**Motorised costume gauntlet for the right forearm and hand**

**Who and why**
- Cosplayers and stage performers want an arm piece that transforms on cue, with no helper and no phone.

**What it does**
- Four light fins spring open, a laser pops up, a spotlight swings out and two misters run.
- A hinged hand plate follows the wrist. There is a light in the palm.
- It starts by a thumb button or a spoken word.

**Fit**
- Forearm up to 290 mm round, wrist 65 mm wide, hand 90 x 35 mm.
- Wrist free to bend 25° up and down, and 10° to each side.

**Targets**
- Folded: at most 180 mm wide. Open: fins span at least 350 mm.
- Everything unfolds within 0.5 s.
- At most 750 g.
- Two hours of shows at a mean draw of 3 W, from a 7.4 V lithium pack.
- Recharges overnight from our 9 V adapter (3.5 x 1.35 mm plug).
- Laser no stronger than 1 mW.
- Misters serviced without tools.

**Knocks and loads**
- A passer-by pushes a fin's tip or any edge on top of the arm with 30 N.
- The wearer leans on the knuckles with 50 N, wrist at the end of its travel.

**Environment**
- Indoor events up to 35 °C, with damp from its own mist.

**Business**
- 150 a year, made to order.
- Sells at about $450; materials and bought parts at most $140.
- Maker: a small costume studio with desktop 3D printers. There is no money for moulds, and one person does all the assembly.

**Design reasoning**

**What the brief comes down to**

- Fin knock: 30 N on the longest fin, 158 mm from its hinge, is 4.7 N m.
- Wrist: 50 N at the knuckle tips, up to 118 mm from the bend axis with the hand slid out and turned 20°, is 5.9 N m.
- Energy: 3 W for 2 h is 6 Wh.

**Design decisions**

1. **An open shell, strapped on.** A closed tube that narrows to a 70 mm wrist must split to let a 90 mm hand through. With 2.4 mm walls over 198 mm it would weigh about 175 g (298 x 198 x 2.4 mm at 1.24 g/cm³). I leave the underside open, which saves about 40 % of the ring, and close it with two 25 mm straps. The cuff's bore is 92.4 mm.

2. **Printed pieces, because of price and volume.** There are 21 printed shapes. Moulds at even $2,000 each would cost $42,000, against a yearly parts budget of 150 x $140 = $21,000. Large pieces are PLA, which is stiff and warps little. Most small loaded pieces, the grip and the rear cover are ABS, which is tougher.

3. **Fins that fold along the arm.** They hinge near the elbow and point to the hand when stowed, lamps inward.
   - The upper pair opens 52.5° above level and the lower pair 19° below.
   - The upper fins are 132 mm long. Lower fins of that length would span only about 348 mm, so they are 158 mm and span 397 mm square to the arm.
   - One nine-lamp strip fits all four.

4. **One servo per fin.** One motor would need a linkage round the cuff to four hinges that lean at different angles. A micro servo is cheap and sits at its own hinge.
   - A 26 g fin with its weight at about 74 mm needs 0.019 N m; the servo gives 0.06 N m lastingly.
   - The 107° stroke takes 0.21 s at 500°/s.
   - The horn lies in a pocket of the fin, so the pocket carries the torque, not the screw. A 4 mm steel sleeve runs into the bracket's opposite cheek. Without it the servo's bush would take all the tilt.
   - The bracket's rear wall stops the fin about 4° past open.

5. **Let the fin fail before the arm.** The fin's weak place is its lead hole, 118 mm from the tip. A blade 8 mm thick would have a section modulus of about 77 mm³ there: 20 N would give 31 MPa, which I allow, and 30 N would give 46 MPa, too much for ABS. The hole needs 30 x 118 / 31 = 114 mm³, and the lamp recess nearly as much. So the blade is 10 mm thick from the recess to the tip, which gives about 130 mm³ and 30 x 118 / 130 = 27 MPa. The root has no recess and stays 8 mm thick, to clear the bracket's stop; it sees 30 x 147 / 160 = 28 MPa. The shell's arm under each lower bracket is a ribbed channel meant for the full 30 N, because the shell is the dear piece to replace. The fin reaches 31 MPa only at 34 N, so the arms must be proved stronger still. The model that follows lacks the changes that I still call for below, and each of them holds up its release.

6. **Laser and spotlight on 5 g servos.**
   - The laser rides a 44 mm arm. Raised, its axis passes 8 mm over the knuckle plate. Its 15 g need 0.0065 N m of the 0.025 N m available. A sleeve in a cheek of the shell is its second bearing.
   - The spotlight turns about an upright axis and stays on its horn alone. Two walls, 0.3 mm beneath it, catch a knock.

7. **A wrist that bends, slides and turns.** The hinge lies 39 mm above the arm's axis. A plain hinge would drag the plate along the hand by about 39 x sin 30° = 20 mm each way, so the hand's pin slides 14 mm in a slot, which takes up part of it.
   - The link is sintered PA12, since filament layers would split under bending in changing directions.
   - Its 20 x 8 mm section sees 28 MPa under 5.9 N m. At the slot, 11.7 x 8 mm remains and sees at most 35 MPa.

8. **Misters that come apart by hand.** A wick presses on a bought piezo disc. The tube locks by a quarter turn and brings the wick off with it. A screwed tube would need a tool or many turns beside the folded fins.

9. **Supply.** The 1 Ah pack holds 7.4 Wh. At 90 % conversion and 3 W that is 2.2 h; half the pack would give 1.1 h.
   - Stalled servos take 4 x 0.7 + 2 x 0.4 = 3.6 A and all else 1.7 A. The 5 V converter gives 6 A.
   - The power board and most of the pack lie under the long cover. The controller lies under the rear cover, where the leads gather.

**Leads that cross moving joints**

- Each fin's lead crosses to the arm on the hinge's axis, where it only twists.
- The head servos' plugs pass 7 mm holes in their pockets.
- The hand's four cores cross the wrist in a free loop.
- Wire is silicone, from 28 AWG for servos and signals to 20 AWG for the pack.

**Bought parts**

- Six servos with horns, steel sleeves, binding posts, screws and M3 inserts.
- Lamp strips, palm ring, laser module, thumb button and hand plug.
- Piezo discs in their rings, drivers and wicks.
- Protected pack, voice module, speaker, microphone and straps.

**Making**

- Shell: PLA, stood on its cuff so that the walls rise by themselves; arms, posts and ledges take support.
- Collar: PLA, on its skirts, so the layers run along the crown from the wrist fork to the screws.
- Long cover and knuckle plates: PLA, top or ribs up. Red insert: PLA, flat.
- Rear cover: ABS, top up. Brackets: solid ABS on their webs. Fins: solid ABS on their backs, recess up, with support under the thinner root.
- Laser holder: ABS, with its bores upright. Spotlight housing: ABS, face down; its carrier: ABS, on its back plate.
- Mister pieces: solid ABS, to hold water. Grip: ABS on edge, so the layers run round the loop.
- Wrist link: PA12, sintered outside. Windows and palm lens: laser-cut acrylic. Pads: cut foam. Three circuit boards: glass-epoxy, soldered, then lacquered against the mist with their sockets and the power switch masked.
- Printed pilots of 1.75 mm take 2.2 mm thread-forming screws. M3 screws into printed pieces get melted-in inserts; those of the wrist's pins go into the tapped binding posts.

**Assembly**

1. Screw each bracket to the shell. Set in its fin with strip and window, then fit servo, sleeve and screw.
2. Fit the mister clamps and drivers.
3. Build up the collar with link, spotlight and laser. Slide it into the shell and drive four M3 screws.
4. Fit the voice parts, then both boards from above.
5. Build the hand, pin it to the link and close its upper plate.
6. Fit the pack, then both covers, screwed from inside the arm.
7. Lock on tubes and wicks; add pad, lining and straps.

For service, two screws free the long cover and a quarter turn frees a wick.

**Check against the brief**

| Target | Verdict |
|---|---|
| Forearm 290 mm | To be tested: the bore fits, but the foam lining must press flat |
| Wrist, hand | Met: 70 mm mouth, 95.5 x 36.5 mm opening; a bevel and the button box take its two thumb-side corners, where a hand is round |
| Bend 25° | Missed: the hinge turns 30° each way, but 25° up and down drags 2 x 39 x sin 25° = 33 mm along the hand, and the slide takes up only 14 mm. It must grow to 33 mm, which lengthens the knuckles' lever, so link and plate have to be worked out again |
| Sideways 10° | Missed towards the thumb with the hand slid in: 2°, to clear the spotlight. Slid out 15°; away from the thumb 20°. The link must grow until the plate clears the spotlight at 10° even when slid in, and the taper of its blade, which stops the plate at 2°, must be cut back to match; how far is to be worked out together with the longer slide |
| Folded 180 mm | Met: about 158 mm |
| Span 350 mm | Met: about 373 mm at full travel, 397 mm square to the arm |
| Unfold in 0.5 s | To be tested: 0.28 s for the slowest, the laser, at no-load speed |
| 750 g | To be tested: the drawn pieces add up to about 650 g, with the PLA ones printed at 0.8 g/cm³. Leads, plugs and the parts on the boards come on top, and solid PLA would add 291 x (1.24 - 0.8) = 128 g, which is too much |
| 2 h at 3 W | To be tested: 2.2 h worked out for a full pack, but the charger stops at 8.2 V, not 8.4 V, which can cost a tenth; the pack may have to grow |
| Overnight charge | To be tested: 0.3 A at most, and less into a flat pack, so 3.3 h or more. The jack, not drawn yet, must take the 3.5 x 1.35 mm plug |
| Laser 1 mW | Met by its certificate: the module is Class 2 to IEC 60825-1, which allows a steady red beam 1 mW at most. One merely rated at 1 mW would leave no room for spread |
| Misters without tools | Met for the wick; missed for the piezo disc, which lies under two screws. Its nozzle must come off by hand too, without turning on the leads in its notch, and these need a plug, and a soft seal there instead of hot melt |
| Fin tip 30 N | Missed towards the hand: only the servo resists, with 0.18 N m against 4.7 N m, so the drive needs a slip clutch. Towards the elbow, to be tested: the fin sees 28 MPa of the 31 MPa allowed, but the notches of recess and lead hole must still be worked in; its bracket and the shell's arms are unproven |
| Top edges 30 N | To be tested |
| Knuckles 50 N | To be tested: the link's blade sees 35 MPa, and sintered PA12 breaks at about 48 MPa. Notch, twist and the longer link must still be worked in; its stops, collar, plate and straps are unproven |
| 35 °C and damp | To be tested: the converter adds heat under a PLA cover, and the boards' lacquer leaves the sockets and the power switch open to the damp. The cover's temperature has to be worked out, and these parts need a shield |
| Parts cost | Not costed; served by printing, hobby servos, one strip length and one fin for both sides. Parts must be priced, and one person's hours for 150 a year counted |
| Button or spoken word | To be tested: both are provided, but stage noise may drown the word |

**Known weak spots**

- A hand bent back by about 5° enters the laser's beam, which must be raised or tilted to clear it at 25°.
- Only gear friction holds the fins when power is off; if they drop in a test, they need a catch.
- PLA softens in a hot car, and the long cover sits over the converter.

design.py (build123d, millimetres) builds the pieces and their assembly, and ends with product, the parts list, where each made piece names the folder of its shop programs. Its other words: bodies: what moves as one, the first standing still; joins: how the copies of a body hold; joints: a tree, each at 0 in the pose drawn; stops: copies that meet at the end of a range; cables: drawn only; order: each copy with the way it comes from, and how far; show: about six seconds of the product at work; stands: false if it is held, hung or bolted down; yearly: how many are made in a year; spec: the ratings, loads, sizes and flows of such a product; drives: what moves each axis. Part 1 of 3:

FILE: design.py
"""Motorised forearm gauntlet: four light fins, a pop-up laser, a swing-out spotlight, two misters and a hinged hand plate."""
from math import cos, pi, radians, sin, tan

from build123d import *


# Arm frame: x towards the thumb, y from the hand plate towards the elbow, z up from the forearm's axis.
AXIS_HEIGHT = 100.5
SIDES = (1, -1)
WALL = 2.4
PLAY, LEAD_IN = 0.3, 0.5
PEG_D, PEG_H = 3, 1.8

# Thread-forming screws 2.2 in printed pilots
SCREW_D, SCREW_PILOT, SCREW_CLEAR, SCREW_RECESS = 2.2, 1.75, 2.5, 4.8
SHORT_SCREW, LONG_SCREW, SPOT_FACING = 6.5, 9.5, 0.4
M3_CLEAR, M3_RECESS, INSERT_HOLE = 3.4, 6.4, 4

# Forearm shell
ARM_R = 46
DECK = ARM_R + WALL
CUFF_R = ARM_R + 0.2
SHELL_FRONT, SHELL_REAR, CUFF_END = 51, 178, 244
FRONT_HALF, FRONT_CORNER = 41, 32
REAR_HALF, REAR_CORNER = 48, 35
SKIRT, CUFF_Z, CUFF_SKIRT = -19, -6, -19
FLANK_RIB_Z, SKIRT_LIP = 13, 3
PLINTH_HALF, PLINTH_FRONT, PLINTH_REAR = 27.5, 46, 137
PLATFORM_HALF, PLATFORM_END, PLATFORM_TAIL = 16.8, 205.5, (11, 211)  # the tail's half width and end
STANDOFF_D, STANDOFF_TOP = 5.4, DECK + 3.2  # under the power board
DECK_SCREW_SEAT = DECK - SPOT_FACING
POWER_SCREWS, BOARD_RESTS = [(-11.5, 49), (11.5, 73.5)], [(10.8, 50), (-11, 75)]
COVER_SCREWS = [(s * 9, 81.5) for s in SIDES]
COVER_KEY = (128, 134, 1.4)  # a tongue under each wall of the long cover: front, rear, depth
COLLAR_SCREWS = [(s * 4.8, y) for y in (55, 74.4) for s in SIDES]
DECK_PAD, DECK_PAD_H = [(12, PLINTH_FRONT), (12, 81.5)], 1.8  # round the collar's screws: half width, y
PIN_ROOMS = [(3, 12, PLINTH_FRONT, 47.8), (5.5, 12, 53.5, 59), (-9, 9, 65, 69)]  # in that pad, under the power board's solder joints
POSTS, POST_D, POST_TOP, POST_WEB = [(0, 155.5), (0, 206.5)], 8.4, DECK + 6, 4.8  # under the controller
CONTROLLER_SCREWS = [(-6.7, 155.5), (6.7, 204.3)]
BOSS_SOCKET, BOSS_HOLE = 1.2, 6.4  # how deep a cover's boss stands in its post, and its hole in the controller
ARM_NECK = 4  # least thickness under a lower fin's bracket
BUTTRESS = [(44, -23.2), (47.8, -24), (52.4, -10.5), (52, 0), (48.5, 12), (39, 25), (36, 20)]  # on the cuff, over each lower fin
ARM_RIB = [(-1.5, 12), (2, 24), (-11.2, 43), (-15, 40), (-13, 27)]  # before and behind that bracket, about its hinge
ARM_RIB_W, ARM_RIB_FOOT = (5, 3.2), (-12.8, 11.2)  # of the front rib, and of the rear one, which stands on the bracket's stop

# Straps: each is sewn round a bar on the far side, and is drawn round a bar on the thumb side and back on itself
STRAP_W, STRAP_T, STRAP_BAR, STRAP_LUG = 25, 1.5, 6, 5.4
FRONT_STRAP = (92, 41.6, SKIRT + STRAP_BAR, -38)  # middle y, inner face of the bars, their top, lowest point
REAR_STRAP = (228.5, 44, -24.5, -54)
STRAP_TAIL = 14  # the front strap's loose end
LINING_T, LINING_FRONT, LINING_W, LINING_ANGLE = 3, 210, 32, 120
ARM_PAD, ARM_PAD_R, ARM_PAD_Y = (22, 36, 10), 4, 103  # foam under the deck, which the front strap draws the arm against

COLLAR_FRONT, COLLAR_END, COLLAR_SKIRT = 20, 66, -8
COLLAR_MOUTH, COLLAR_TONGUE = (37.4, 41, 27), (38.3, ARM_R, 30)  # half width, top, corner radius
COLLAR_BEAD = (3.5, 1.2)  # round the mouth: width, height
FLAT_BACKING = [(35.6, 7), (31.6, 24), (35.6, 24)]  # inside the wall, behind the spotlight's flat
COLLAR_CROWN, COLLAR_TAB = 6, (9.5, 78.6)  # the crown's thickness; the tab's half width and end

# Covers
COVER_WALL, ROOF = 1.6, 2
NOSE, NOSE_HALF, NOSE_ROOT, SHOULDER, LONG_END = 15, 10, 39, 46, 138
LONG_TOP_HALF, LONG_FOOT_HALF, LONG_NOSE_TOP, LONG_RISE = 18.5, 22.5, 59.7, 2.6
LONG_PATTERN = (8, 63, 8.7, 3, 12, 9)  # count, first y, pitch, inner x, outer x, base
RELIEF, BOSS_D = 0.7, 5.6
NOSE_CLEFT = (1.6, 2)  # half width, depth
NOSE_RIB = (3, 3.8, 72)  # half width, depth, rear end
NOSE_REST = 54  # 0.8 under the rib, so that the flexing of the collar never lifts the cover
REAR_Y, REAR_LENGTH, REAR_WIDTH, REAR_BEVEL = 177.5, 73, 40, 5
REAR_SKIRT, REAR_EAVE, REAR_TOP = 62, 67.6, 73.4
REAR_PATTERN = (6, 153.5, 8.3, 1.5, 8.5, 7.5)
REAR_PILLAR_D, REAR_BOSS_L = 8, 2  # each pillar stands on the controller, over its post, and its boss reaches through into the socket

# Servos: length, width, output from the end, body height, gear tower, underside of the tabs, tab thickness, tab hole pitch
FIN_SERVO = (22.8, 12.2, 5.9, 22.7, 4, 16, 2.5, 28)  # the standard micro servo case
HEAD_SERVO = (20, 8.6, 4.3, 16.5, 3, 12.5, 1.5, 25)
SPLINE_D, SPLINE_ROOT_D, SPLINE_TEETH, SPLINE_H, SHAFT_DEPTH = 4.8, 4.3, 20, 3.2, 4  # the micro servo spline
HORN_HUB_D, HORN_TIP_D, HORN_ARM, HORN_TOP, HORN_POCKET = 7, 4, 8, 4.2, 2
HORN_WEB = 3
LEAD_WAY, OVERRUN = 7, 3  # the hole that passes a JST SH plug; degrees from the end of a range to its stop

# Fins
FIN_W, FIN_FACE, FIN_HUB_R, FIN_NECK = 15, 2.5, 5.5, 9
LAMPS, LAMP_PITCH, LAMP_D = 9, 12.5, 7  # one length of strip serves all four fins
FIRST_LAMP = {"Upper": 19, "Lower": 45}
FIN_TIP, FIN_LEAD = 13, 5
FIN_BACK, FIN_RAMP = 7.5, (7.8, 6.4)  # the blade's thicker back, and the ramp up to it, before the first lamp; the root clears the bracket's stop
WINDOW_W, WINDOW_T, WINDOW_END = 11, 1, 8.7
STRIP_W, STRIP_T, STRIP_DEPTH = 8, 0.5, 2.6  # the strip is cut square on its marks, half a pitch past each end lamp
PIVOT = {"Upper": (48.5, 230, 29.5), "Lower": (48.5, 200, -44)}
LEAN = {"Upper": 52.5, "Lower": -19}
FIN_STOWED, FIN_OPEN = 7, 114
FIN_POSE = {("Upper", 1): 86, ("Upper", -1): 86, ("Lower", 1): 97, ("Lower", -1): 108}

# Fin brackets, about the hinge: x towards the hand, y outward, z towards the servo
BRACKET_FOOT, BRACKET_WEB, BRACKET_FRONT, BRACKET_BACK = -9, 2.4, 22.5, -12
CHEEK_GAP, CHEEK_T, CHEEK_R, SERVO_PLATE, SERVO_PLATE_OUT = 0.5, 3, 5.5, 8, 8.4
FIN_STOP = (-10, 7, 4.4)  # the stop's edge, and its thickness there
STOW_RIB = -0.5  # top of the rib that a stowed fin lands on
BRACKET_SCREWS = (-7, 15)
SLEEVE_D, SLEEVE_L = 4, 16
FIN_SERVO_Z = FIN_W / 2 - HORN_POCKET + HORN_TOP
CHEEK_END = -FIN_W / 2 - CHEEK_GAP - CHEEK_T

# Misters, about the clamp: x outward, y towards the elbow
MISTER, MISTER_TOE, MISTER_RISE = (56.5, 138, 14), 4, 9
CLAMP_D, CLAMP_W, CLAMP_FOOT, CLAMP_EAR, CLAMP_SCREW_Z = 26, 13, -9.2, 5, 15.5
TUBE_D, TUBE_NOSE_D, TUBE_NOSE, TUBE_STEP, TUBE_END = 15, 13, -48, -35, 7
WICK_D, WICK_TIP = 10, -68
WICK_SQUEEZE = 0.6
TUBE_SEAT, SPIGOT_D, SPIGOT_L, SPIGOT_PLAY = -8, 11.6, 5, 0.4  # the tube slips on this spigot, and twists off with its wick
BAYONET_D, BAYONET_Y, BAYONET_CREST, BAYONET_ARC = 12.9, -10.8, 0.8, 30  # over its two lugs; the rear edge and the width of their crests; their angle
BAYONET_LEAD, BAYONET_TURN, BAYONET_SPARE, BAYONET_ENTRY = 2.4, 90, 45, 40  # the ramps' lead; degrees to lock, left beyond that, and of each entry slot
PIEZO_D, PIEZO_T, PIEZO_SEAT = 10, 1, 3.5
SEAL_D, SEAL_BORE, SEAL_LIP, SEAL_SQUEEZE = 11.6, 7, 0.9, 0.3  # the silicone ring that holds the disc by both faces
NOZZLE_SEAT, NOZZLE_FLANGE, NOZZLE_D, NOZZLE_MOUTH, NOZZLE_SCREW_Z = 9, 1.8, 15, 13.4, 8.4
LEAD_GROOVE = (5, 2.2)  # floor, width
MIST_DRIVER = (10, 50, 9)
DRIVER_TRAY = 22

# Spotlight, about its upright pivot
SPOT_PIVOT, SPOT_SWING = (44, 27, 17.6), 90
SPOT_X, SPOT_W, SPOT_H, SPOT_FACE, SPOT_BACK, SPOT_CORNER, SPOT_WALL = 4.5, 25, 37, -14, 5, 11, 1.8
SPOT_HEEL = 4  # the inner rear edge is cut back to swing past the collar
SPOT_LAMP_Z, SPOT_RING_R, SPOT_HOLE_D = 19.5, 9, 5.6
SPOT_BOARD_Y, SPOT_SCREWS = -8.6, [(-2, 9.5), (-2, 15.5)]
SPOT_RIB = (2, 0.8)  # on the outer shoulder: width, height

# Laser, about its pivot along the arm; raised, its beam passes 8 over the knuckle plate
LASER_PIVOT, LASER_AT, LASER_SWING = (-47, 41, 21), (19, 40), 170
LASER_D, LASER_NOSE_D, LASER_NOSE, LASER_HOLDER, LASER_TAIL, LASER_LENS_D = 10, 15, -22, -14, 11, 7
HOLDER_W, HOLDER_STEP, BARREL_D, HOLDER_BACK, POST_R = 18, -5, 15, 4.5, 5.6
LASER_SLEEVE_L, LASER_CHEEK = 8, (5, 9)  # the second bearing: its sleeve, and the faces of its cheek on the shell

# Wrist: the link bends in the collar's fork; the hand turns on a pin that slides in the link's slot
WRIST, WRIST_BEND, WRIST_SLIDE = (-19, 16.5, 39), 30, 14
LINK_L, LINK_W, LINK_T, KNUCKLE_R, BLADE_Z = 31.5, 20, 8, 5.5, -1.4
BLADE_EDGE, BLADE_TIP = 6, 6  # from the slot to the blade's thumb side, and to its tip
LINK_TAIL, TAIL_LAND, TAIL_ROOT, TAIL_TIP = 12.5, 3.5, 4.5, 1.6  # length, length that meets the stop, and half thicknesses
LUG_T, LUG_R, FORK_HALF, FORK_END = 4.7, 6.5, 11, 22
PIN_D, PIN_HEAD, PIVOT_HOLE = 4, (8, 1), 4.2  # binding posts
HAND_YAW = -5.5
YAW_IN, YAW_OUT = -20, 15  # the blade's taper holds the plate off the spotlight: it turns out to 2 degrees slid in, and to 15 slid out

# Hand, from the underside of the lower plate at its rear edge
HAND_PIVOT = (-17, -16, 8)
SOCKET_WALL = [(-21.5, 16), (-15.5, 2), (-15.5, -22), (17.5, -22), (11, 0), (14.5, 16)]  # round the link, about that pivot
PLATE_CORNER = 3.5
HEEL = 4
PLATE_HALF, PLATE_FRONT, LOWER_H, FLOOR, UPPER_T, RIB_H = 47, -64, 16, 2, 4, 3.4
RIB_PITCH, RIB_DRAFT = 20, 1
RIB = [(1.5, -68), (4, -63.5), (4, -56), (2.2, -54), (2.2, -11), (6.7, -6.5), (6.7, -1)]  # half width, y
TOOTH = [(1.5, -72), (5.2, -67), (5.2, PLATE_FRONT + 2)]
SHORT_TOOTH = [(1, -66.5), (2.4, PLATE_FRONT)]
SHORT_RIB = (2.2, -63, -31, 2.2)  # width, front, rear, height
REAR_NOTCH = (4.4, -9)
PLATE_SCREWS, PLATE_RECESS_D = [(s * 42.3, -45) for s in SIDES], 7.2
PLATE_PEGS = [(s * 42.3, -22) for s in SIDES]
INSERT_FRONT, INSERT_REAR, INSERT_SEAT, STUD_D, STUD_Z = -61.5, -51, 6.4, 4.6, 13.4
GRIP_FRONT, GRIP_DEPTH, GRIP_BAND, GRIP_BOTTOM, GRIP_BAR = -56, 13, 5.5, -70, -42
GRIP_THUMB, GRIP_FAR, GRIP_SHOULDER = 56, -47, 15
GRIP_Y, GRIP_PAD = GRIP_FRONT + GRIP_DEPTH / 2, 4.4
GRIP_SCREWS = [(s * x, GRIP_Y) for x in (9, 32) for s in SIDES]
GRIP_PEGS = [(s * 22, GRIP_Y) for s in SIDES]
FLOOR_RIBS, FLOOR_RIB_W, FLOOR_RIB_H = (-30.7, -1.3), 3.6, 11
BUTTON, BUTTON_BOX = (59.5, -40.5, -45), (-49, -33, -26)  # the box's front, rear and top
BUTTON_D, BUTTON_L, BUTTON_WALL, BUTTON_NUT = 7, 12, 2, 9  # behind the bezel
PALM, PALM_CUP_D, PALM_CUP_H, PALM_RING_D, PALM_LENS_D, PALM_LENS_T = (0, -34), 44, 9, 37, 40, 1.5
PALM_SEAT, PALM_LEAD, PALM_RING_BORE = GRIP_BOTTOM + 5.5, (14, -30), 23
HAND_PLUG, HAND_PLUG_SIZE, HAND_WAY = (15, -26), (13, 26, 8), (-41, LOWER_H - 2)

# Electrics
BOARD_T = 1.2
POWER_BOARD, POWER_Y = (38, 33), 60.5
POWER_SWITCH, CHARGE_JACK = (-16.8, 58.5), (-14.6, 70.5)  # both face out through a notch in the long cover's far wall
SWITCH_NOTCH = (53, 76.5, 11.2)  # front, rear, height
CONTROLLER, CONTROLLER_Y = (34, 61), 181.5
PACK, PACK_Y = (30, 62, 10), 117.3
PACK_PLAY, PACK_RIM_H = 0.6, 6  # round the pack, and the rim that guards its end
SPEAKER, SPEAKER_D = (-4, 171), 20
MICROPHONE = (12, 175)
VOICE, VOICE_SIZE = (0, 193.5), (21, 15, 3)
SOCKET_YS = (155.2, 162.3, 169.9, 177, 185.1, 193.3, 200.4)  # along both edges of the controller, facing out
REAR_SOCKET_X = 13.2  # the upper servos' sockets face the elbow
SH_SOCKET, PH_SOCKET = (1.5, 1), (2.5, 2)  # JST SH, and JST PH for the mist's thicker leads: height of the contacts, pitch
SOCKETS = {1: ["spotlight", "voice", "Lower strip", "Upper strip", "mist", "spot servo", "Lower servo"],
           -1: ["laser", "hand", "Lower strip", "Upper strip", "mist", "laser servo", "Lower servo"]}
SUPPLY_SOCKET, SUPPLY_SOCKET_H, SUPPLY_PITCH = (0, 163.3), 7, 2.5  # JST XH, two contacts a pole
PACK_SOCKET, PACK_PITCH, PACK_SOCKET_H = (10.3, 56.4), 5, 2.6  # XT30, its mouth 13 ahead of these pins, under the nose
SUPPLY_PADS = [(x, 67) for x in (6.3, 2.1, -2.1, -6.3)]
SPOT_PADS_Z = 6.8

CUT, ON_BASE = Mode.SUBTRACT, (Align.CENTER, Align.CENTER, Align.MIN)


def block(x0, x1, y0, y1, z0, z1, mode=Mode.ADD):
    with Locations(((x0 + x1) / 2, (y0 + y1) / 2, (z0 + z1) / 2)):
        Box(abs(x1 - x0), abs(y1 - y0), abs(z1 - z0), mode=mode)


def rod(d, start, end, mode=Mode.ADD):
    way = Vector(end) - Vector(start)
    with Locations(Plane((Vector(start) + Vector(end)) / 2, z_dir=way)):
        Cylinder(d / 2, way.length, mode=mode)


def post(d, at, z0, z1, mode=Mode.ADD):
    rod(d, (*at, z0), (*at, z1), mode)


def bore(d, mouth, end):
    """A hole with a lead-in at its mouth."""
    rod(d, mouth, end, CUT)
    with Locations(Plane(mouth, z_dir=Vector(end) - Vector(mouth))):
        Cone(d / 2 + LEAD_IN, d / 2, LEAD_IN, align=ON_BASE, mode=CUT)


def cover_boss(at, foot, top, tip):
    """It stands in the socket of its post, and takes a screw from below."""
    post(BOSS_D, at, foot + LEAD_IN, top)
    with Locations((*at, foot)):
        Cone(BOSS_D / 2 - LEAD_IN, BOSS_D / 2, LEAD_IN, align=ON_BASE)
    bore(SCREW_PILOT, (*at, foot), (*at, tip + 0.8))


def pegs(places, z):
    for at in places:
        post(PEG_D, at, z, z + PEG_H - LEAD_IN)
        with Locations((*at, z + PEG_H - LEAD_IN)):
            Cone(PEG_D / 2, PEG_D / 2 - LEAD_IN, LEAD_IN, align=ON_BASE)


def peg_holes(places, depth):
    """A hole that locates the piece, and a slot that clocks it."""
    post(PEG_D + PLAY, places[0], 0, depth, CUT)
    with BuildSketch() as slot:
        with Locations(places[1]):
            SlotCenterToCenter(1.2, PEG_D + PLAY)
    extrude(slot.sketch, amount=depth, mode=CUT)


def point(place, *at):
    return list((place * Pos(*at)).position)


def way(place, *along):
    return list((place * Pos(*along)).position - place.position)


def across(y):
    """The plane across the arm at y; sketches on it are drawn in x and z."""
    return Plane.XZ.offset(-y)


def outline(plane, points, radius=0):
    with BuildSketch(plane) as sketch:
        Polygon(*points, align=None)
        if radius:
            fillet(sketch.vertices(), radius)
    return sketch.sketch


def both_sides(points):
    """A whole outline from its half at +x."""
    return [*points, *((-x, y) for x, y in reversed(points))]


def arch(y, half, top, corner, bottom):
    with BuildSketch(across(y)) as sketch:
        Polygon(*both_sides([(half, bottom), (half, top)]), align=None)
        fillet(sketch.vertices().group_by(Axis.Y)[-1], corner)
    return sketch.sketch


def arch_room(y, half, top, corner, bottom, crown=WALL):
    return arch(y, half - WALL, top - crown, corner - WALL, bottom - 40)


def flank(y):
    return FRONT_HALF + (REAR_HALF - FRONT_HALF) * (y - SHELL_FRONT) / (SHELL_REAR - SHELL_FRONT)


def long_top(y):
    return LONG_NOSE_TOP + (y - NOSE) * tan(radians(LONG_RISE))


def triangles(plane, count, first, pitch, inner, outer, base, turned=0):
    with BuildSketch(plane) as sketch:
        for side in SIDES:
            for k in range(count):
                tip, foot = (inner, outer) if (k + turned) % 2 == 0 else (outer, inner)
                y = first + k * pitch
                Polygon(*[(side * tip, y), (side * foot, y - base / 2), (side * foot, y + base / 2)][::1 if side * (foot - tip) > 0 else -1], align=None)
    return sketch.sketch


def horn_shape(plane, play=0):
    with BuildSketch(plane) as sketch:
        Circle(HORN_HUB_D / 2 + play)
        with Locations((HORN_ARM / 2, 0)):
            SlotCenterToCenter(HORN_ARM, HORN_TIP_D + 2 * play)
    return sketch.sketch


def spline_shape(z):
    steps = range(2 * SPLINE_TEETH)
    return outline(Plane.XY.offset(z), [Vector((SPLINE_D, SPLINE_ROOT_D)[k % 2] / 2, 0).rotate(Axis.Z, k * 180 / SPLINE_TEETH) for k in steps])


def slot_shape(plane, x0, x1, width):
    with BuildSketch(plane) as sketch:
        with Locations(((x0 + x1) / 2, 0)):
            SlotOverall(x1 - x0, width)
    return sketch.sketch


def tab_holes(servo):
    length, _, end, *_, pitch = servo
    return [(length / 2 - end + s * pitch / 2, 0) for s in SIDES]


def tab_levels(servo):
    """The servo's bottom and the two faces of its tabs, from the top of its gear tower."""
    *_, height, tower, tab, tab_t, _ = servo
    return -height - tower, tab - height - tower, tab + tab_t - height - tower


def servo_room(servo, floor, mouth, place=Location()):
    length, width, end, *_ = servo
    half = width / 2 + 0.2
    section = both_sides([(half, floor), (half, mouth - LEAD_IN), (half + LEAD_IN, mouth)])
    extrude(outline(Plane(place * Plane.YZ.offset(-end - 0.2).location), section), amount=length + 0.4, dir=way(place, 1, 0, 0), mode=CUT)


def last_lamp(level):
    return FIRST_LAMP[level] + (LAMPS - 1) * LAMP_PITCH


def hinge(level, side):
    """A fin's hinge: x towards the hand, y outward; its servo lies at +z on the thumb side and at -z on the far side."""
    x, y, z = PIVOT[level]
    lean = radians(LEAN[level])
    return Plane((side * x, y, z), x_dir=(0, -1, 0), z_dir=(-sin(lean), 0, side * cos(lean))).location


def mister(side):
    x, y, z = MISTER
    return Pos(side * x, y, z) * Rot(Z=-side * MISTER_TOE) * Rot(X=-MISTER_RISE)


SPOT_SERVO_AT = Pos(SPOT_PIVOT) * Pos(Z=HORN_POCKET - HORN_TOP) * Rot(Z=90)
LASER_SERVO_AT = Plane(Vector(LASER_PIVOT) - (0, HORN_TOP, 0), x_dir=(0, 0, -1), z_dir=(0, 1, 0)).location
LASER_REACH, LASER_LEAN = Vector(*LASER_AT).length, Vector(*LASER_AT).get_signed_angle(Vector(1, 0))


def arm_edge(along):
    """Half the width of the laser's arm, so far from its pivot."""
    return POST_R + (BARREL_D / 2 - 0.5 - POST_R) * along / LASER_REACH


def laser_stop(y, swing, side, near, far, depth):
    """A pad that the edge of the laser's arm meets at this swing."""
    pad = [(along, side * (arm_edge(along) + back)) for along, back in ((near, 0), (far, 0), (far, depth), (near, depth))]
    return outline(across(y), [Vector(LASER_PIVOT[::2]) + Vector(p).rotate(Axis.Z, LASER_LEAN + swing) for p in pad])


def make_shell():
    with BuildPart() as shell:
        # Forearm panel, with a rib along each flank, a lip along each edge and the plinth for the long cover
        panel = [(SHELL_FRONT, FRONT_HALF, DECK, FRONT_CORNER, SKIRT), (SHELL_REAR, REAR_HALF, DECK, REAR_CORNER, SKIRT)]
        loft([arch(*row) for row in panel])
        rib = [(-1, FLANK_RIB_Z - 3), (1.4, FLANK_RIB_Z - 1.2), (1.4, FLANK_RIB_Z), (-1, FLANK_RIB_Z + 2)]
        lip = [(-1, SKIRT), (SKIRT_LIP, SKIRT), (SKIRT_LIP, SKIRT + 2), (-1, SKIRT + 6.5)]
        for side in SIDES:
            for section, end in ((rib, MISTER[1] - CLAMP_W), (lip, SHELL_REAR - 1)):
                loft([outline(across(y), [(side * (flank(y) + x), z) for x, z in section]) for y in (SHELL_FRONT, end)])
        block(-PLINTH_HALF, PLINTH_HALF, SHELL_FRONT, PLINTH_REAR, DECK - 10, DECK)
        block(-PLINTH_HALF, PLINTH_HALF, PLINTH_FRONT, SHELL_FRONT, DECK - 2, DECK)
        block(-PLATFORM_HALF, PLATFORM_HALF, PLINTH_REAR, PLATFORM_END, DECK - 13, DECK)
        block(-PLATFORM_TAIL[0], PLATFORM_TAIL[0], PLATFORM_END, PLATFORM_TAIL[1], DECK - 10, DECK)
        # Pads for the mister clamps
        for side in SIDES:
            with Locations(mister(side)):
                block(side * CLAMP_FOOT, side * (CLAMP_FOOT - 9), -CLAMP_W / 2, CLAMP_W / 2, -CLAMP_SCREW_Z - 3.5, CLAMP_SCREW_Z + 3.5)
        bulkhead = SHELL_REAR - WALL
        loft([arch_room(SHELL_FRONT, *panel[0][1:]), arch_room(bulkhead, flank(bulkhead), *panel[1][2:])], mode=CUT)
        # Round cuff, open below, with a shoulder for each upper fin and an arm for each lower one
        with BuildSketch(across(SHELL_REAR)):
            with Locations((0, CUFF_Z)):
                Circle(CUFF_R + WALL - 0.1)
            with Locations((0, CUFF_SKIRT - DECK)):
                Rectangle(3 * DECK, 2 * DECK, mode=CUT)
        extrude(amount=SHELL_REAR - CUFF_END)
        arm_front, arm_back = BRACKET_FRONT + PLAY + ARM_RIB_W[0], BRACKET_BACK - PLAY - ARM_RIB_W[1]
        arm_y = PIVOT["Lower"][1] - arm_front
        for side in SIDES:
            for level, depth, reach, ends in (("Upper", 22, 29, (BRACKET_BACK, BRACKET_FRONT)), ("Lower", 6.5, 30, (arm_back, arm_front))):
                with Locations(hinge(level, side)):
                    block(*ends, BRACKET_FOOT - depth, BRACKET_FOOT, side * (CHEEK_END - 1.8), side * reach)
                    block(BRACKET_BACK, BRACKET_FRONT, BRACKET_FOOT, BRACKET_FOOT + 1.2, side * (CHEEK_END - 1.8), side * (CHEEK_END - 0.2))
            extrude(outline(across(arm_y), [(side * x, z) for x, z in BUTTRESS]), amount=arm_front - arm_back, dir=(0, 1, 0))
            # Two ribs make a channel of the lower arm, and carry it up into the buttress
            for x, width, foot in zip((BRACKET_FRONT + PLAY, arm_back), ARM_RIB_W, ARM_RIB_FOOT):
                rib = [(BRACKET_FOOT - ARM_NECK, foot), (ARM_RIB[0][0], foot), *ARM_RIB]
                extrude(outline(Plane(hinge("Lower", side) * Plane.YZ.offset(x).location), [(y, side * z) for y, z in rib]), amount=width, dir=(0, -1, 0))
            # A rest behind the mist driver's free end
            with Locations(mister(side)):
                block(-side * (MIST_DRIVER[0] / 2 + PLAY), -side * 14, MIST_DRIVER[1] - 6, MIST_DRIVER[1] + 2, -3, 3)
        rod(2 * CUFF_R, (0, arm_y - 1, CUFF_Z), (0, CUFF_END, CUFF_Z), CUT)
        block(WALL - PLATFORM_HALF, PLATFORM_HALF - WALL, SHELL_REAR, PLATFORM_END - WALL, 0, ARM_R, CUT)
        for side in SIDES:
            with Locations(hinge("Lower", side)):
                block(arm_back, arm_front, BRACKET_FOOT - ARM_NECK, BRACKET_FOOT, side * 2, side * 27)
            with Locations(hinge("Upper", side), hinge("Lower", side)):
                for x in BRACKET_SCREWS:
                    rod(SCREW_PILOT, (x, BRACKET_FOOT, 0), (x, BRACKET_FOOT - 5.2, 0), CUT)
            with Locations(mister(side)):
                # The lower screw's boss lies against the arm, and is blended into the wall
                with Locations(Plane((side * (CLAMP_FOOT - 3.2), 0, -CLAMP_SCREW_Z), z_dir=(-side, 0, 0))):
                    Cone(7, 2.4, 3, align=ON_BASE)
                for z in (CLAMP_SCREW_Z, -CLAMP_SCREW_Z):
                    rod(SCREW_PILOT, (side * CLAMP_FOOT, 0, z), (side * (CLAMP_FOOT - 5.2), 0, z), CUT)
        # Bars for 25 mm webbing: two lugs on the cuff, and two slots over the panel's lips
        slot = STRAP_W / 2 + PLAY
        y, inside, bar, _ = REAR_STRAP
        lug = [(0, bar - STRAP_BAR), (STRAP_LUG, bar - STRAP_BAR), (STRAP_LUG, CUFF_SKIRT + 2), (WALL + 0.6, CUFF_SKIRT + 11), (0, CUFF_SKIRT)]
        for side in SIDES:
            extrude(outline(across(y), [(side * (inside + x), z) for x, z in lug], 0.8), amount=CUFF_END - y, both=True)
            block(side * inside, side * (inside + STRAP_LUG), y - slot, y + slot, bar, bar + 2.5, CUT)
        y, inside, bar, _ = FRONT_STRAP
        for side in SIDES:
            block(side * (inside - 2), side * (inside + STRAP_LUG + 2), y - slot, y + slot, SKIRT, bar + 2.5, CUT)
            section = [(side * (inside + x), z) for x, z in ((0, SKIRT), (STRAP_LUG, SKIRT), (STRAP_LUG, bar), (0, bar))]
            extrude(outline(across(y), section, 0.8), amount=slot + 3, both=True)
        # Cheek for the laser's second bearing, with the stop that its arm meets past stowed
        (x, y, z), (front, back) = LASER_PIVOT, LASER_CHEEK
        with BuildSketch(across(y + front)):
            with Locations((x, z)):
                Circle(POST_R)
            Polygon((x - POST_R, z), (x - POST_R, z - 13), (x + 1, z - 19), (0.6 - FRONT_HALF, z - 19), (0.6 - FRONT_HALF, z + POST_R), (x, z + POST_R), align=None)
        extrude(amount=front - back)
        extrude(outline(Plane.XY.offset(z - 19), [(x - POST_R, y + back), (0.6 - FRONT_HALF, y + back), (0.6 - FRONT_HALF, y + back + 12)]), amount=15.5, dir=(0, 0, 1))
        extrude(laser_stop(y + front, LASER_SWING + OVERRUN, 1, 5, 13, 4), amount=front + 1, dir=(0, -1, 0))
        bore(SLEEVE_D + 2 * PLAY, (x, y + front, z), (x, y + back + 2, z))
        # Standoffs for the two boards, which are screwed on from above
        extrude(outline(Plane.XY.offset(DECK), both_sides(DECK_PAD)), amount=DECK_PAD_H, dir=(0, 0, 1))
        for room in PIN_ROOMS:
            block(*room, DECK + 0.6, DECK + DECK_PAD_H, CUT)
        for at in BOARD_RESTS:
            post(4, at, DECK, STANDOFF_TOP)
        for places, top in ((POWER_SCREWS, STANDOFF_TOP), (CONTROLLER_SCREWS, POST_TOP)):
            for at in places:
                post(STANDOFF_D, at, DECK, top)
                bore(SCREW_PILOT, (*at, top), (*at, top - SHORT_SCREW))
        # Posts with a socket for each cover's bosses; the covers are screwed on from inside the arm
        for places, top, seat in ((COVER_SCREWS, STANDOFF_TOP, DECK_SCREW_SEAT - SPOT_FACING), (POSTS, POST_TOP, POST_TOP - POST_WEB)):
            for at in places:
                post(POST_D, at, DECK, top)
                post(BOSS_D + 2 * PLAY, at, top - BOSS_SOCKET, top, CUT)
                post(SCREW_CLEAR, at, seat, top, CUT)
                post(SCREW_RECESS, at, ARM_R - 10, seat, CUT)
        front, rear, depth = COVER_KEY
        for side in SIDES:
            block(side * (LONG_FOOT_HALF - COVER_WALL - PLAY), side * (LONG_FOOT_HALF + PLAY), front - PLAY, rear + PLAY, DECK - depth - PLAY, DECK, CUT)
        # A rim round the pack's end, where it leaves the long cover
        half, end = PACK[0] / 2 + PACK_PLAY, PACK_Y + PACK[1] / 2 + PACK_PLAY
        block(-PLATFORM_HALF, PLATFORM_HALF, LONG_END + 2, end + 1.6, DECK, DECK + PACK_RIM_H)
        block(-half, half, LONG_END, end, DECK, DECK + PACK_RIM_H, CUT)
        for at in COLLAR_SCREWS:
            post(M3_CLEAR, at, ARM_R - 1, DECK, CUT)
            post(M3_RECESS, at, DECK_SCREW_SEAT, DECK + DECK_PAD_H, CUT)
    return shell.part


def link_tail(angle, length=LINK_TAIL, play=0):
    """The tail of the wrist link, seen along the pitch pivot."""
    root, tip = TAIL_ROOT + play, TAIL_ROOT + play + (TAIL_TIP - TAIL_ROOT) * length / LINK_TAIL
    return [Vector(p).rotate(Axis.Z, angle) for p in ((0, -root), (length, -tip), (length, tip), (0, root))]


def make_collar():
    with BuildPart() as collar:
        rows = [(COLLAR_FRONT, *COLLAR_MOUTH, COLLAR_SKIRT), (SHELL_FRONT, *COLLAR_TONGUE, COLLAR_SKIRT), (COLLAR_END, *COLLAR_TONGUE, COLLAR_SKIRT)]
        loft([arch(*row) for row in rows], ruled=True)
        bead_w, bead_h = COLLAR_BEAD
        extrude(arch(COLLAR_FRONT, *(size + bead_h for size in COLLAR_MOUTH), COLLAR_SKIRT), amount=bead_w, dir=(0, 1, 0))
        # Pockets for the servos of spotlight and laser
        length, width, end, *_ = HEAD_SERVO
        bottom, tabs, _ = tab_levels(HEAD_SERVO)
        (far, _), (near, _) = tab_holes(HEAD_SERVO)
        for place, inward in ((SPOT_SERVO_AT, 1), (LASER_SERVO_AT, -1)):
            pocket = [(near - 2.5, tabs), (near - 2.5, tabs - 6), (-end - 1.8, tabs - 9), (-end - 1.8, bottom - 1.6), (length - end + 1.8, bottom - 1.6), (length - end + 1.8, tabs - 9), (far + 2.5, tabs - 6), (far + 2.5, tabs)]
            extrude(outline(Plane(place * across(-inward * (width / 2 + 1.8)).location), pocket), amount=width / 2 + 15, dir=way(place, 0, inward, 0))
        # Two walls rise beside the spotlight's servo to just under its carrier, and take a knock that would tilt it
        with Locations(SPOT_SERVO_AT):
            for side, outer in ((-1, width / 2 + 1.8), (1, width)):
                block(1 - width, width, side * (width / 2 + 0.2), side * outer, tabs, HORN_TOP - HORN_POCKET - PLAY)
        # The stop that the laser's arm meets past raised
        extrude(laser_stop(LASER_PIVOT[1] + HOLDER_BACK, -OVERRUN, -1, 17, 29, 6), amount=HOLDER_BACK + 1, dir=(0, -1, 0))
        # Fork for the wrist link
        x, y, z = WRIST
        cheek, lug = LINK_W / 2 + PLAY, LINK_W / 2 + PLAY + LUG_T
        fork = [(-LUG_R, 3), (-LUG_R, -3), (1, -FORK_HALF), (14, -FORK_HALF), (FORK_END, -3), (FORK_END, 4), (14, FORK_HALF), (1, FORK_HALF)]
        # The thick crown and its tab carry the wrist's load from the fork to the shell
        loft([arch_room(*row, COLLAR_CROWN) for row in rows], ruled=True, mode=CUT)
        # The mouth and the skirts are flared where they meet the skin
        mouth = [(at, *(size + more for size in COLLAR_MOUTH)) for at, more in ((COLLAR_FRONT - 8, bead_h), (COLLAR_FRONT, bead_h), (COLLAR_FRONT + bead_w, -0.2))]
        loft([arch_room(*row, COLLAR_SKIRT, COLLAR_CROWN) for row in mouth], ruled=True, mode=CUT)
        loft([outline(across(at), both_sides([(half - WALL + 1, COLLAR_SKIRT), (half - WALL - 1, COLLAR_SKIRT + 4)])) for at, half, *_ in rows], ruled=True, mode=CUT)
        side_plane = Plane.YZ.offset(x).shift_origin(WRIST)
        extrude(outline(side_plane, fork, 2), amount=lug, both=True)
        extrude(outline(across(y - LUG_R), [(x + cheek, z - FORK_HALF), (x + lug, z - FORK_HALF), (x + lug, z - FORK_HALF + 3.5)]), amount=LUG_R + FORK_END, dir=(0, 1, 0), mode=CUT)
        # A rest just under the long cover's rib takes a knock on its nose
        block(-NOSE_RIB[0] - 1, NOSE_RIB[0] + 1, NOSE_ROOT - 4, NOSE_ROOT, COLLAR_MOUTH[1], NOSE_REST)
        half, tab_end = COLLAR_TAB
        tab = both_sides([(half - 1, ARM_R - COLLAR_CROWN), (half, ARM_R - COLLAR_CROWN + 1), (half, ARM_R - 0.5), (half - 1, ARM_R)])
        extrude(outline(across(COLLAR_END), tab), amount=tab_end - COLLAR_END, dir=(0, 1, 0))
        chamfer(collar.faces().sort_by(Axis.Y)[-1].edges().sort_by(Axis.Z)[0], 0.9)
        for at in COLLAR_SCREWS:
            bore(INSERT_HOLE, (*at, ARM_R), (*at, ARM_R - 5))
        for place in (SPOT_SERVO_AT, LASER_SERVO_AT):
            servo_room(HEAD_SERVO, bottom - 0.2, tabs, place)
            with Locations(place):
                post(LEAD_WAY, (length / 2 - end, 0), bottom - 2, bottom, CUT)
                for at in tab_holes(HEAD_SERVO):
                    post(SCREW_PILOT, at, tabs - 6, tabs, CUT)
        # A flat beside the spotlight is its stop past open; the flank behind it, its stop past stowed
        extrude(outline(across(COLLAR_FRONT + bead_w), FLAT_BACKING), amount=FORK_END - bead_w, dir=(0, 1, 0))
        with Locations(SPOT_PIVOT):
            block(SPOT_X - SPOT_W / 2 - 0.4, 0, SPOT_FACE, 10, -PLAY, SPOT_H, CUT)
        # The link's tail swings in a sector whose two faces are the wrist's stops; they are relieved, so that only its end lands
        low, high = link_tail(-WRIST_BEND), link_tail(WRIST_BEND)
        sector = [low[0], low[0] + (low[1] - low[0]) * 1.05, (LINK_TAIL + 0.3, -4), (LINK_TAIL + 0.7, 0), (LINK_TAIL + 0.3, 4), high[3] + (high[2] - high[3]) * 1.05, high[3]]
        extrude(outline(side_plane, sector), amount=cheek, both=True, mode=CUT)
        for side in SIDES:
            extrude(outline(side_plane, link_tail(side * WRIST_BEND, LINK_TAIL - TAIL_LAND, 2 * PLAY)), amount=cheek, both=True, mode=CUT)
        rod(2 * (KNUCKLE_R + PLAY), (x - cheek, y, z), (x + cheek, y, z), CUT)
        block(x - cheek, x + cheek, y - LUG_R, y + 2.4, z - FORK_HALF, z + FORK_HALF, CUT)
        bore(PIVOT_HOLE, (x - lug, y, z), (x + lug, y, z))
    return collar.part


def make_long_cover():
    with BuildPart() as cover:
        def section(y, wall, roof, foot):
            top = long_top(y) - roof
            return outline(across(y), both_sides([(LONG_FOOT_HALF - wall, foot), (LONG_TOP_HALF + 0.6 - wall, top - 1.4), (LONG_TOP_HALF - 1 - wall, top)]))

        loft([section(y, 0, 0, DECK) for y in (NOSE, LONG_END)])
        loft([section(y, COVER_WALL, ROOF, DECK) for y in (NOSE, LONG_END)], mode=CUT)
        for side in SIDES:
            notch = [(NOSE_HALF - 1.5, NOSE), (NOSE_HALF, NOSE + 1.5), (NOSE_HALF, NOSE_ROOT), (LONG_TOP_HALF, SHOULDER), (30, SHOULDER), (30, NOSE)]
            extrude(outline(Plane.XY.offset(DECK), [(side * x, y) for x, y in notch]), amount=20, dir=(0, 0, 1), mode=CUT)
        front, rear, height = SWITCH_NOTCH
        with BuildSketch(Plane.YZ.offset(-LONG_FOOT_HALF)):
            with Locations(((front + rear) / 2, DECK)):
                RectangleRounded(rear - front, 2 * height, 2)
        extrude(amount=LONG_FOOT_HALF - LONG_TOP_HALF + 1.6, mode=CUT)
        front, rear, depth = COVER_KEY
        key = [(0, 0), (0, LEAD_IN - depth), (-0.3, -depth), (0.3 - COVER_WALL, -depth), (-COVER_WALL, LEAD_IN - depth), (-COVER_WALL, 0)]
        for side in SIDES:
            extrude(outline(across(front), [(side * (LONG_FOOT_HALF + x), DECK + z) for x, z in key]), amount=rear - front, dir=(0, 1, 0))
        half, depth = NOSE_CLEFT
        extrude(outline(Plane.XY.offset(DECK), [(-half, NOSE), (half, NOSE), (0, NOSE + depth)]), amount=20, dir=(0, 0, 1), mode=CUT)
        half, depth, end = NOSE_RIB
        rib = [(NOSE + 3, long_top(NOSE + 3) - 1), (NOSE_ROOT - 8, long_top(NOSE_ROOT - 8) - ROOF - depth), (SHOULDER + 6, long_top(SHOULDER + 6) - ROOF - depth), (end, long_top(end) - 1)]
        extrude(outline(Plane.YZ, rib), amount=half, both=True)
        top = Plane((0, 0, long_top(0)), x_dir=(1, 0, 0), z_dir=(0, -sin(radians(LONG_RISE)), cos(radians(LONG_RISE))))
        extrude(triangles(top.offset(-0.5), *LONG_PATTERN), amount=RELIEF + 0.5)
        with Locations(top):
            block(-1.1, 1.1, NOSE + 2, LONG_END + 1, -0.6, 1, CUT)
        for at in COVER_SCREWS:
            cover_boss(at, STANDOFF_TOP - BOSS_SOCKET, long_top(at[1]) - 1, DECK_SCREW_SEAT + LONG_SCREW)
        # In its own frame the top lies level, so that it prints as one smooth layer
        add(cover.part.rotate(Axis.X, -LONG_RISE), mode=Mode.REPLACE)
    return cover.part


def make_rear_cover():
    with BuildPart() as cover:
        for wall, roof, mode in ((0, 0, Mode.ADD), (COVER_WALL, ROOF, CUT)):
            rows = [(REAR_SKIRT, 0), (REAR_EAVE, 0), (REAR_TOP - roof, REAR_BEVEL * (1 - roof / (REAR_TOP - REAR_EAVE)) + 0.3 * wall)]
            for z, inset in rows:
                with BuildSketch(Plane.XY.offset(z)):
                    with Locations((0, REAR_Y)):
                        Rectangle(REAR_WIDTH - 2 * (wall + inset), REAR_LENGTH - 2 * (wall + inset))
            loft(ruled=True, mode=mode)
        extrude(triangles(Plane.XY.offset(REAR_TOP), *REAR_PATTERN, turned=1), amount=RELIEF)
        seat = POST_TOP + BOARD_T
        for at in POSTS:
            post(REAR_PILLAR_D, at, seat, REAR_TOP - ROOF)
            cover_boss(at, seat - REAR_BOSS_L, REAR_TOP - 1, POST_TOP - POST_WEB + LONG_SCREW)
    return cover.part


def make_bracket(housed, side):
    length, width, end, *_ = FIN_SERVO
    bottom, _, tabs = (FIN_SERVO_Z - z for z in tab_levels(FIN_SERVO))
    web_top = BRACKET_FOOT + BRACKET_WEB
    with BuildPart() as bracket:
        block(BRACKET_BACK, BRACKET_FRONT, BRACKET_FOOT, web_top, CHEEK_END, tabs)
        # The rear wall stops the fin just past open, the front rib just past stowed
        edge, top, thick = FIN_STOP
        block(BRACKET_BACK, edge, web_top, top, CHEEK_END, tabs)
        block(edge - thick, edge, BRACKET_FOOT, top, CHEEK_END, tabs - SERVO_PLATE + 1)
        block(BRACKET_FRONT - 2.5, BRACKET_FRONT, web_top, STOW_RIB, CHEEK_END, tabs)
        cheek = [(BRACKET_BACK, BRACKET_FOOT), (BRACKET_FRONT, BRACKET_FOOT), (BRACKET_FRONT, STOW_RIB), (CHEEK_R, top), (BRACKET_BACK, top)]
        extrude(outline(Plane.XY.offset(CHEEK_END), cheek), amount=CHEEK_T)
        bore(SLEEVE_D + 2 * PLAY, (0, 0, CHEEK_END), (0, 0, 0))
        plate = [(BRACKET_BACK, BRACKET_FOOT), (BRACKET_FRONT, BRACKET_FOOT), (BRACKET_FRONT, SERVO_PLATE_OUT), (BRACKET_BACK, SERVO_PLATE_OUT)]
        with BuildSketch(Plane.XY.offset(tabs)):
            Polygon(*plate, align=None)
            if not housed:
                with Locations((-2, 3)):
                    Circle(9.5)
        extrude(amount=-SERVO_PLATE)
        if housed:
            # A sleeve round the servo, open at the top, with a raised tapering face
            block(BRACKET_BACK - 0.8, BRACKET_FRONT + 1.3, BRACKET_FOOT, SERVO_PLATE_OUT, tabs - SERVO_PLATE, bottom + 0.5)
            face = [(BRACKET_BACK, tabs - SERVO_PLATE), (6, tabs - SERVO_PLATE), (BRACKET_FRONT, bottom + 0.5), (BRACKET_BACK, bottom + 0.5)]
            extrude(outline(across(SERVO_PLATE_OUT), face), amount=1.4, dir=(0, 1, 0))
            block(BRACKET_BACK + 0.8, BRACKET_FRONT - 0.3, -width / 2 - 0.3, width / 2 + 0.3, tabs, bottom + 1, CUT)
            block(BRACKET_BACK - 1, 0, -2, 2, bottom - 4.5, bottom + 1, CUT)
        servo_room(FIN_SERVO, tabs - SERVO_PLATE, tabs)
        for at in tab_holes(FIN_SERVO):
            post(SCREW_PILOT, at, tabs - SERVO_PLATE, tabs, CUT)
        for x in BRACKET_SCREWS:
            rod(SCREW_CLEAR, (x, BRACKET_FOOT, 0), (x, web_top, 0), CUT)
            rod(SCREW_RECESS, (x, web_top - SPOT_FACING, 0), (x, web_top, 0), CUT)
        if side < 0:
            mirror(about=Plane.XY, mode=Mode.REPLACE)
    return bracket.part


def make_upper_bracket_right():
    return make_bracket(True, 1)


def make_upper_bracket_left():
    return make_bracket(True, -1)


def make_lower_bracket_right():
    return make_bracket(False, 1)


def make_lower_bracket_left():
    return make_bracket(False, -1)


def make_fin(level):
    """x to the tip, z along the hinge; the lamps face -y. A horn pocket in each side lets one fin serve left and right."""
    first, last = FIRST_LAMP[level], last_lamp(level)
    with BuildPart() as fin:
        with BuildSketch(across(-FIN_FACE)):
            with Locations(((last + FIN_TIP) / 2, 0)):
                blade = Rectangle(last + FIN_TIP, FIN_W)
            fillet(blade.vertices().group_by(Axis.X)[-1], FIN_W / 2 - 0.5)
        extrude(amount=-FIN_FACE - FIN_BACK)
        low, high = (first - before for before in FIN_RAMP)
        root = [(-1, FIN_HUB_R), (low, FIN_HUB_R), (high, FIN_BACK), (high, FIN_BACK + 1), (-1, FIN_BACK + 1)]
        extrude(outline(Plane.XY, root), amount=FIN_W, both=True, mode=CUT)
        with BuildSketch(Plane.XY):
            Circle(FIN_HUB_R)
            Polygon((0, 0), (1.5, -FIN_HUB_R + 0.3), (FIN_NECK, -FIN_FACE), (FIN_NECK, 0), align=None)
        extrude(amount=FIN_W / 2, both=True)
        face = across(-FIN_FACE)
        extrude(slot_shape(face, first - WINDOW_END - 0.15, last + WINDOW_END + 0.15, WINDOW_W + 0.3), amount=-WINDOW_T, mode=CUT)
        end = LAMP_PITCH / 2 + 0.4
        block(first - end, last + end, -FIN_FACE, STRIP_DEPTH - FIN_FACE, -STRIP_W / 2 - 0.2, STRIP_W / 2 + 0.2, CUT)
        # The leads come through to the pads on the strip's back
        rod(2.6, (first - FIN_LEAD, -FIN_FACE, 0), (first - FIN_LEAD, FIN_BACK, 0), CUT)
        for side in SIDES:
            extrude(horn_shape(Plane.XY.offset(side * FIN_W / 2), 0.15), amount=-side * HORN_POCKET, mode=CUT)
        post(SLEEVE_D + 0.2, (0, 0), -FIN_W / 2, FIN_W / 2, CUT)
    return fin.part


def make_upper_fin():
    return make_fin("Upper")


def make_lower_fin():
    return make_fin("Lower")


def make_fin_window():
    with BuildPart() as window:
        extrude(slot_shape(Plane.XY, -WINDOW_END, (LAMPS - 1) * LAMP_PITCH + WINDOW_END, WINDOW_W), amount=WINDOW_T)
        with Locations([(k * LAMP_PITCH, 0, WINDOW_T) for k in range(LAMPS)]):
            Hole(LAMP_D / 2 + 0.2)
    return window.part


def lamp():
    Cone(LAMP_D / 2, LAMP_D / 2 - 0.3, 1.7, align=ON_BASE)


def make_light_strip():
    with BuildPart() as strip:
        block(-LAMP_PITCH / 2, (LAMPS - 0.5) * LAMP_PITCH, -STRIP_W / 2, STRIP_W / 2, 0, STRIP_T)
        with Locations([(k * LAMP_PITCH, 0, STRIP_T) for k in range(LAMPS)]):
            lamp()
    return strip.part


def make_servo(servo):
    length, width, end, height, tower, *_ = servo
    bottom, tab_low, tab_high = tab_levels(servo)
    (far, _), (near, _) = tab_holes(servo)
    with BuildPart() as case:
        block(-end, length - end, -width / 2, width / 2, bottom, -tower)
        fillet(case.edges().filter_by(Axis.Z), 0.8)
        chamfer(case.faces().sort_by(Axis.Z)[0].edges(), 0.5)
        block(near - 2.1, far + 2.1, -width / 2 + 0.2, width / 2 - 0.2, tab_low, tab_high)
        post(2 * end - 0.4, (0, 0), -tower, 0)
        post(end - 0.4, (end + 0.2, 0), -tower, 0)
        post(SPLINE_D + 0.1, (0, 0), -SHAFT_DEPTH, 0, CUT)
        for at in tab_holes(servo):
            post(2.3, at, tab_low, tab_high, CUT)
    return case.part


def make_servo_output():
    with BuildPart() as output:
        post(SPLINE_D, (0, 0), -SHAFT_DEPTH + 0.05, 0.3)
        extrude(spline_shape(0.3), amount=SPLINE_H - 0.3)
        post(2, (0, 0), SPLINE_H - 5, SPLINE_H, CUT)
    return output.part

def make_horn():
    with BuildPart() as horn:
        post(HORN_HUB_D, (0, 0), 0.4, HORN_TOP)
        extrude(horn_shape(Plane.XY.offset(HORN_TOP)), amount=-1.6)
        extrude(spline_shape(0), amount=SPLINE_H, mode=CUT)
        post(2.2, (0, 0), 0, HORN_TOP, CUT)
    return horn.part


def make_sleeve(length):
    with BuildPart() as sleeve:
        Cylinder(SLEEVE_D / 2, length, align=ON_BASE)
        chamfer(sleeve.edges().filter_by(GeomType.CIRCLE), 0.3)
        post(2.2, (0, 0), 0, length, CUT)
    return sleeve.part


def nozzle_plan(plane):
    with BuildSketch(plane) as sketch:
        Circle(NOZZLE_D / 2)
        SlotCenterToCenter(2 * NOZZLE_SCREW_Z, BOSS_D + 0.4, rotation=90)
    return sketch.sketch


def bayonet_planes(angle):
    """Through the wick's axis, turned so far from each lug: x outward, y towards the elbow."""
    return [Plane.XY.rotated((0, angle + lug, 0)) for lug in (90, 270)]


def bayonet(start, end, play=0, width=BAYONET_CREST, mode=Mode.ADD):
    """Two lugs, or their grooves, along a right-hand helix; the flanks slope at 45 degrees, and the rear one bears."""
    root, crest = SPIGOT_D / 2 - PLAY, (BAYONET_D + play) / 2
    rear, depth = BAYONET_Y - play / 2 + BAYONET_LEAD * start / 360, crest - root
    section = [(root, rear - width - depth), (crest, rear - width), (crest, rear), (root, rear + depth)]
    for plane in bayonet_planes(start):
        ramp = Edge.make_helix(BAYONET_LEAD, BAYONET_LEAD * (end - start) / 360, root).moved(Plane((0, rear, 0), plane.x_dir, (0, 1, 0)).location)
        sweep(outline(plane, section), path=ramp, is_frenet=True, mode=mode)


def make_mist_clamp():
    socket = WICK_D - WICK_SQUEEZE
    with BuildPart() as clamp:
        rod(CLAMP_D, (0, -CLAMP_W / 2, 0), (0, CLAMP_W / 2, 0))
        chamfer(clamp.edges().filter_by(GeomType.CIRCLE), 0.6)
        block(-CLAMP_D, CLAMP_FOOT, -CLAMP_W, CLAMP_W, -CLAMP_D, CLAMP_D, CUT)
        block(NOZZLE_SEAT, CLAMP_D, -CLAMP_W, CLAMP_W, -CLAMP_D, CLAMP_D, CUT)
        extrude(nozzle_plan(Plane.YZ.offset(NOZZLE_SEAT)), amount=PIEZO_SEAT - 1 - NOZZLE_SEAT)
        with BuildSketch(Plane.YZ.offset(CLAMP_FOOT)):
            RectangleRounded(CLAMP_W, 2 * CLAMP_SCREW_Z + 7, 4)
        extrude(amount=CLAMP_EAR)
        # The driver's tray
        tray = [(0, -8), (TUBE_END + 2, -8), (DRIVER_TRAY, -3.5), (DRIVER_TRAY, 3.5), (TUBE_END + 2, 8), (0, 8)]
        extrude(outline(Plane.YZ.offset(CLAMP_FOOT), tray), amount=-CLAMP_FOOT - MIST_DRIVER[0] / 2, dir=(1, 0, 0))
        # Spigot for the tube, and a blind socket that grips the wick's end; a ramp leads the wick under the disc's ring
        mouth = TUBE_SEAT - SPIGOT_L
        profile = [(0, mouth), (SPIGOT_D / 2 - 0.3, mouth), (SPIGOT_D / 2, mouth + LEAD_IN), (SPIGOT_D / 2, TUBE_SEAT), (TUBE_D / 2, TUBE_SEAT), (TUBE_D / 2, TUBE_END), (0, TUBE_END)]
        revolve(outline(Plane.XY, profile), Axis.Y)
        bayonet(-BAYONET_ARC / 2, BAYONET_ARC / 2)
        block(-MIST_DRIVER[0] / 2, NOZZLE_SEAT, TUBE_END, CLAMP_W, -CLAMP_W / 2, CLAMP_W / 2, CUT)
        bore(socket, (0, mouth, 0), (0, TUBE_END - 1.6, 0))
        extrude(outline(Plane.XY, [(socket / 2, mouth + 1), (socket / 2, 0), (PIEZO_SEAT, 0), (PIEZO_SEAT, -SEAL_D / 2 - 1)]), amount=3.3, both=True)
        # Seat for the disc in its ring, with the way for its leads
        bore(SEAL_D + PLAY, (NOZZLE_SEAT, 0, 0), (PIEZO_SEAT, 0, 0))
        floor, width = LEAD_GROOVE
        block(floor, NOZZLE_SEAT, 0, CLAMP_W, -width / 2, width / 2, CUT)
        for side in SIDES:
            rod(SCREW_PILOT, (NOZZLE_SEAT, 0, side * NOZZLE_SCREW_Z), (NOZZLE_SEAT - SHORT_SCREW, 0, side * NOZZLE_SCREW_Z), CUT)
            rod(SCREW_CLEAR, (CLAMP_FOOT, 0, side * CLAMP_SCREW_Z), (CLAMP_FOOT + CLAMP_EAR, 0, side * CLAMP_SCREW_Z), CUT)
    return clamp.part


def make_mist_tube():
    """A quarter turn draws it against the clamp. It grips more of the wick than the clamp does, so that both come off together."""
    grip, socket, floor = (WICK_D - WICK_SQUEEZE) / 2, (SPIGOT_D + SPIGOT_PLAY) / 2, TUBE_SEAT - SPIGOT_L - PLAY
    with BuildPart() as tube:
        profile = [(socket, TUBE_SEAT), (socket, floor), (grip, floor - socket + grip), (grip, TUBE_NOSE + 0.5), (grip + 0.5, TUBE_NOSE), (TUBE_NOSE_D / 2, TUBE_NOSE),
                   (TUBE_NOSE_D / 2, TUBE_STEP), (TUBE_NOSE_D / 2 + 0.4, TUBE_STEP + 0.4), (TUBE_D / 2, floor - 2), (TUBE_D / 2, TUBE_SEAT)]
        revolve(outline(Plane.XY, profile), Axis.Y)
        # Two slots let the clamp's lugs in to the ramps
        entry, deep = BAYONET_TURN - BAYONET_ENTRY / 2, (BAYONET_D + PLAY) / 2
        bayonet(-BAYONET_SPARE - BAYONET_ARC / 2, entry, PLAY, BAYONET_CREST + BAYONET_LEAD * BAYONET_TURN / 360, CUT)
        slot = [(grip, floor), (deep, floor), (deep, TUBE_SEAT), (grip, TUBE_SEAT)]
        for plane in bayonet_planes(entry):
            revolve(outline(plane, slot), Axis.Y, BAYONET_ENTRY, mode=CUT)
    return tube.part


def make_mist_nozzle():
    """Its flange seats on the clamp, at z = 0, and so sets the squeeze on the disc's ring; it never touches the disc."""
    foot, mouth = PIEZO_SEAT + PIEZO_T + 2 * SEAL_LIP - SEAL_SQUEEZE - NOZZLE_SEAT, NOZZLE_MOUTH - NOZZLE_SEAT
    with BuildPart() as nozzle:
        extrude(nozzle_plan(Plane.XY), amount=NOZZLE_FLANGE)
        post(SEAL_D, (0, 0), foot, mouth)
        with Locations((0, 0, foot)):
            Cone(SEAL_BORE / 2, SEAL_D / 2 - 1.3, mouth - foot, align=ON_BASE, mode=CUT)
        block(-PIEZO_D, 0.6 - PIEZO_D / 2, -LEAD_GROOVE[1] / 2, LEAD_GROOVE[1] / 2, foot, 0, CUT)
        for side in SIDES:
            post(SCREW_CLEAR, (0, side * NOZZLE_SCREW_Z), 0, NOZZLE_FLANGE, CUT)
    return nozzle.part


def make_piezo_ring():
    height = PIEZO_T + 2 * SEAL_LIP
    with BuildPart() as ring:
        post(SEAL_D, (0, 0), 0, height)
        post(SEAL_BORE, (0, 0), 0, height, CUT)
        post(PIEZO_D, (0, 0), SEAL_LIP, SEAL_LIP + PIEZO_T, CUT)
        block(-PIEZO_D, 0.8 - PIEZO_D / 2, -LEAD_GROOVE[1] / 2, LEAD_GROOVE[1] / 2, SEAL_LIP + PIEZO_T - 0.2, height, CUT)
    return ring.part


def make_mist_driver():
    width, length, height = MIST_DRIVER
    with BuildPart() as driver:
        block(-width / 2, width / 2, 0, length, -height / 2, height / 2)
        fillet(driver.edges(), 1.2)
        block(-3.3, 3.3, 9, length - 10, height / 2 - 0.6, height / 2, CUT)
        post(5.6, (0, length - 20), height / 2 - 0.6, height / 2)
        block(-2, 2, 14, 20, height / 2 - 0.6, height / 2)
    return driver.part


def make_disc(d, height):
    with BuildPart() as disc:
        post(d, (0, 0), 0, height)
    return disc.part


def make_wick():
    with BuildPart() as wick:
        rod(WICK_D, (0, WICK_TIP, 0), (0, TUBE_END - 1.6, 0))
        chamfer(wick.edges().filter_by(GeomType.CIRCLE), 0.5)
    return wick.part


def spot_section(y, inset, bottom):
    return arch(y, SPOT_W / 2 - inset, SPOT_H - inset, SPOT_CORNER - inset, bottom).moved(Pos(X=SPOT_X))


def spot_lamps():
    """From the middle lamp: one, and six round it."""
    return [(0, 0), *((SPOT_RING_R * sin(radians(a)), SPOT_RING_R * cos(radians(a))) for a in range(0, 360, 60))]


def spot_heel():
    inner = SPOT_X - SPOT_W / 2
    extrude(outline(Plane.XY, [(inner, SPOT_BACK - SPOT_HEEL), (inner + SPOT_HEEL, SPOT_BACK), (inner, SPOT_BACK)]), amount=SPOT_H, dir=(0, 0, 1), mode=CUT)
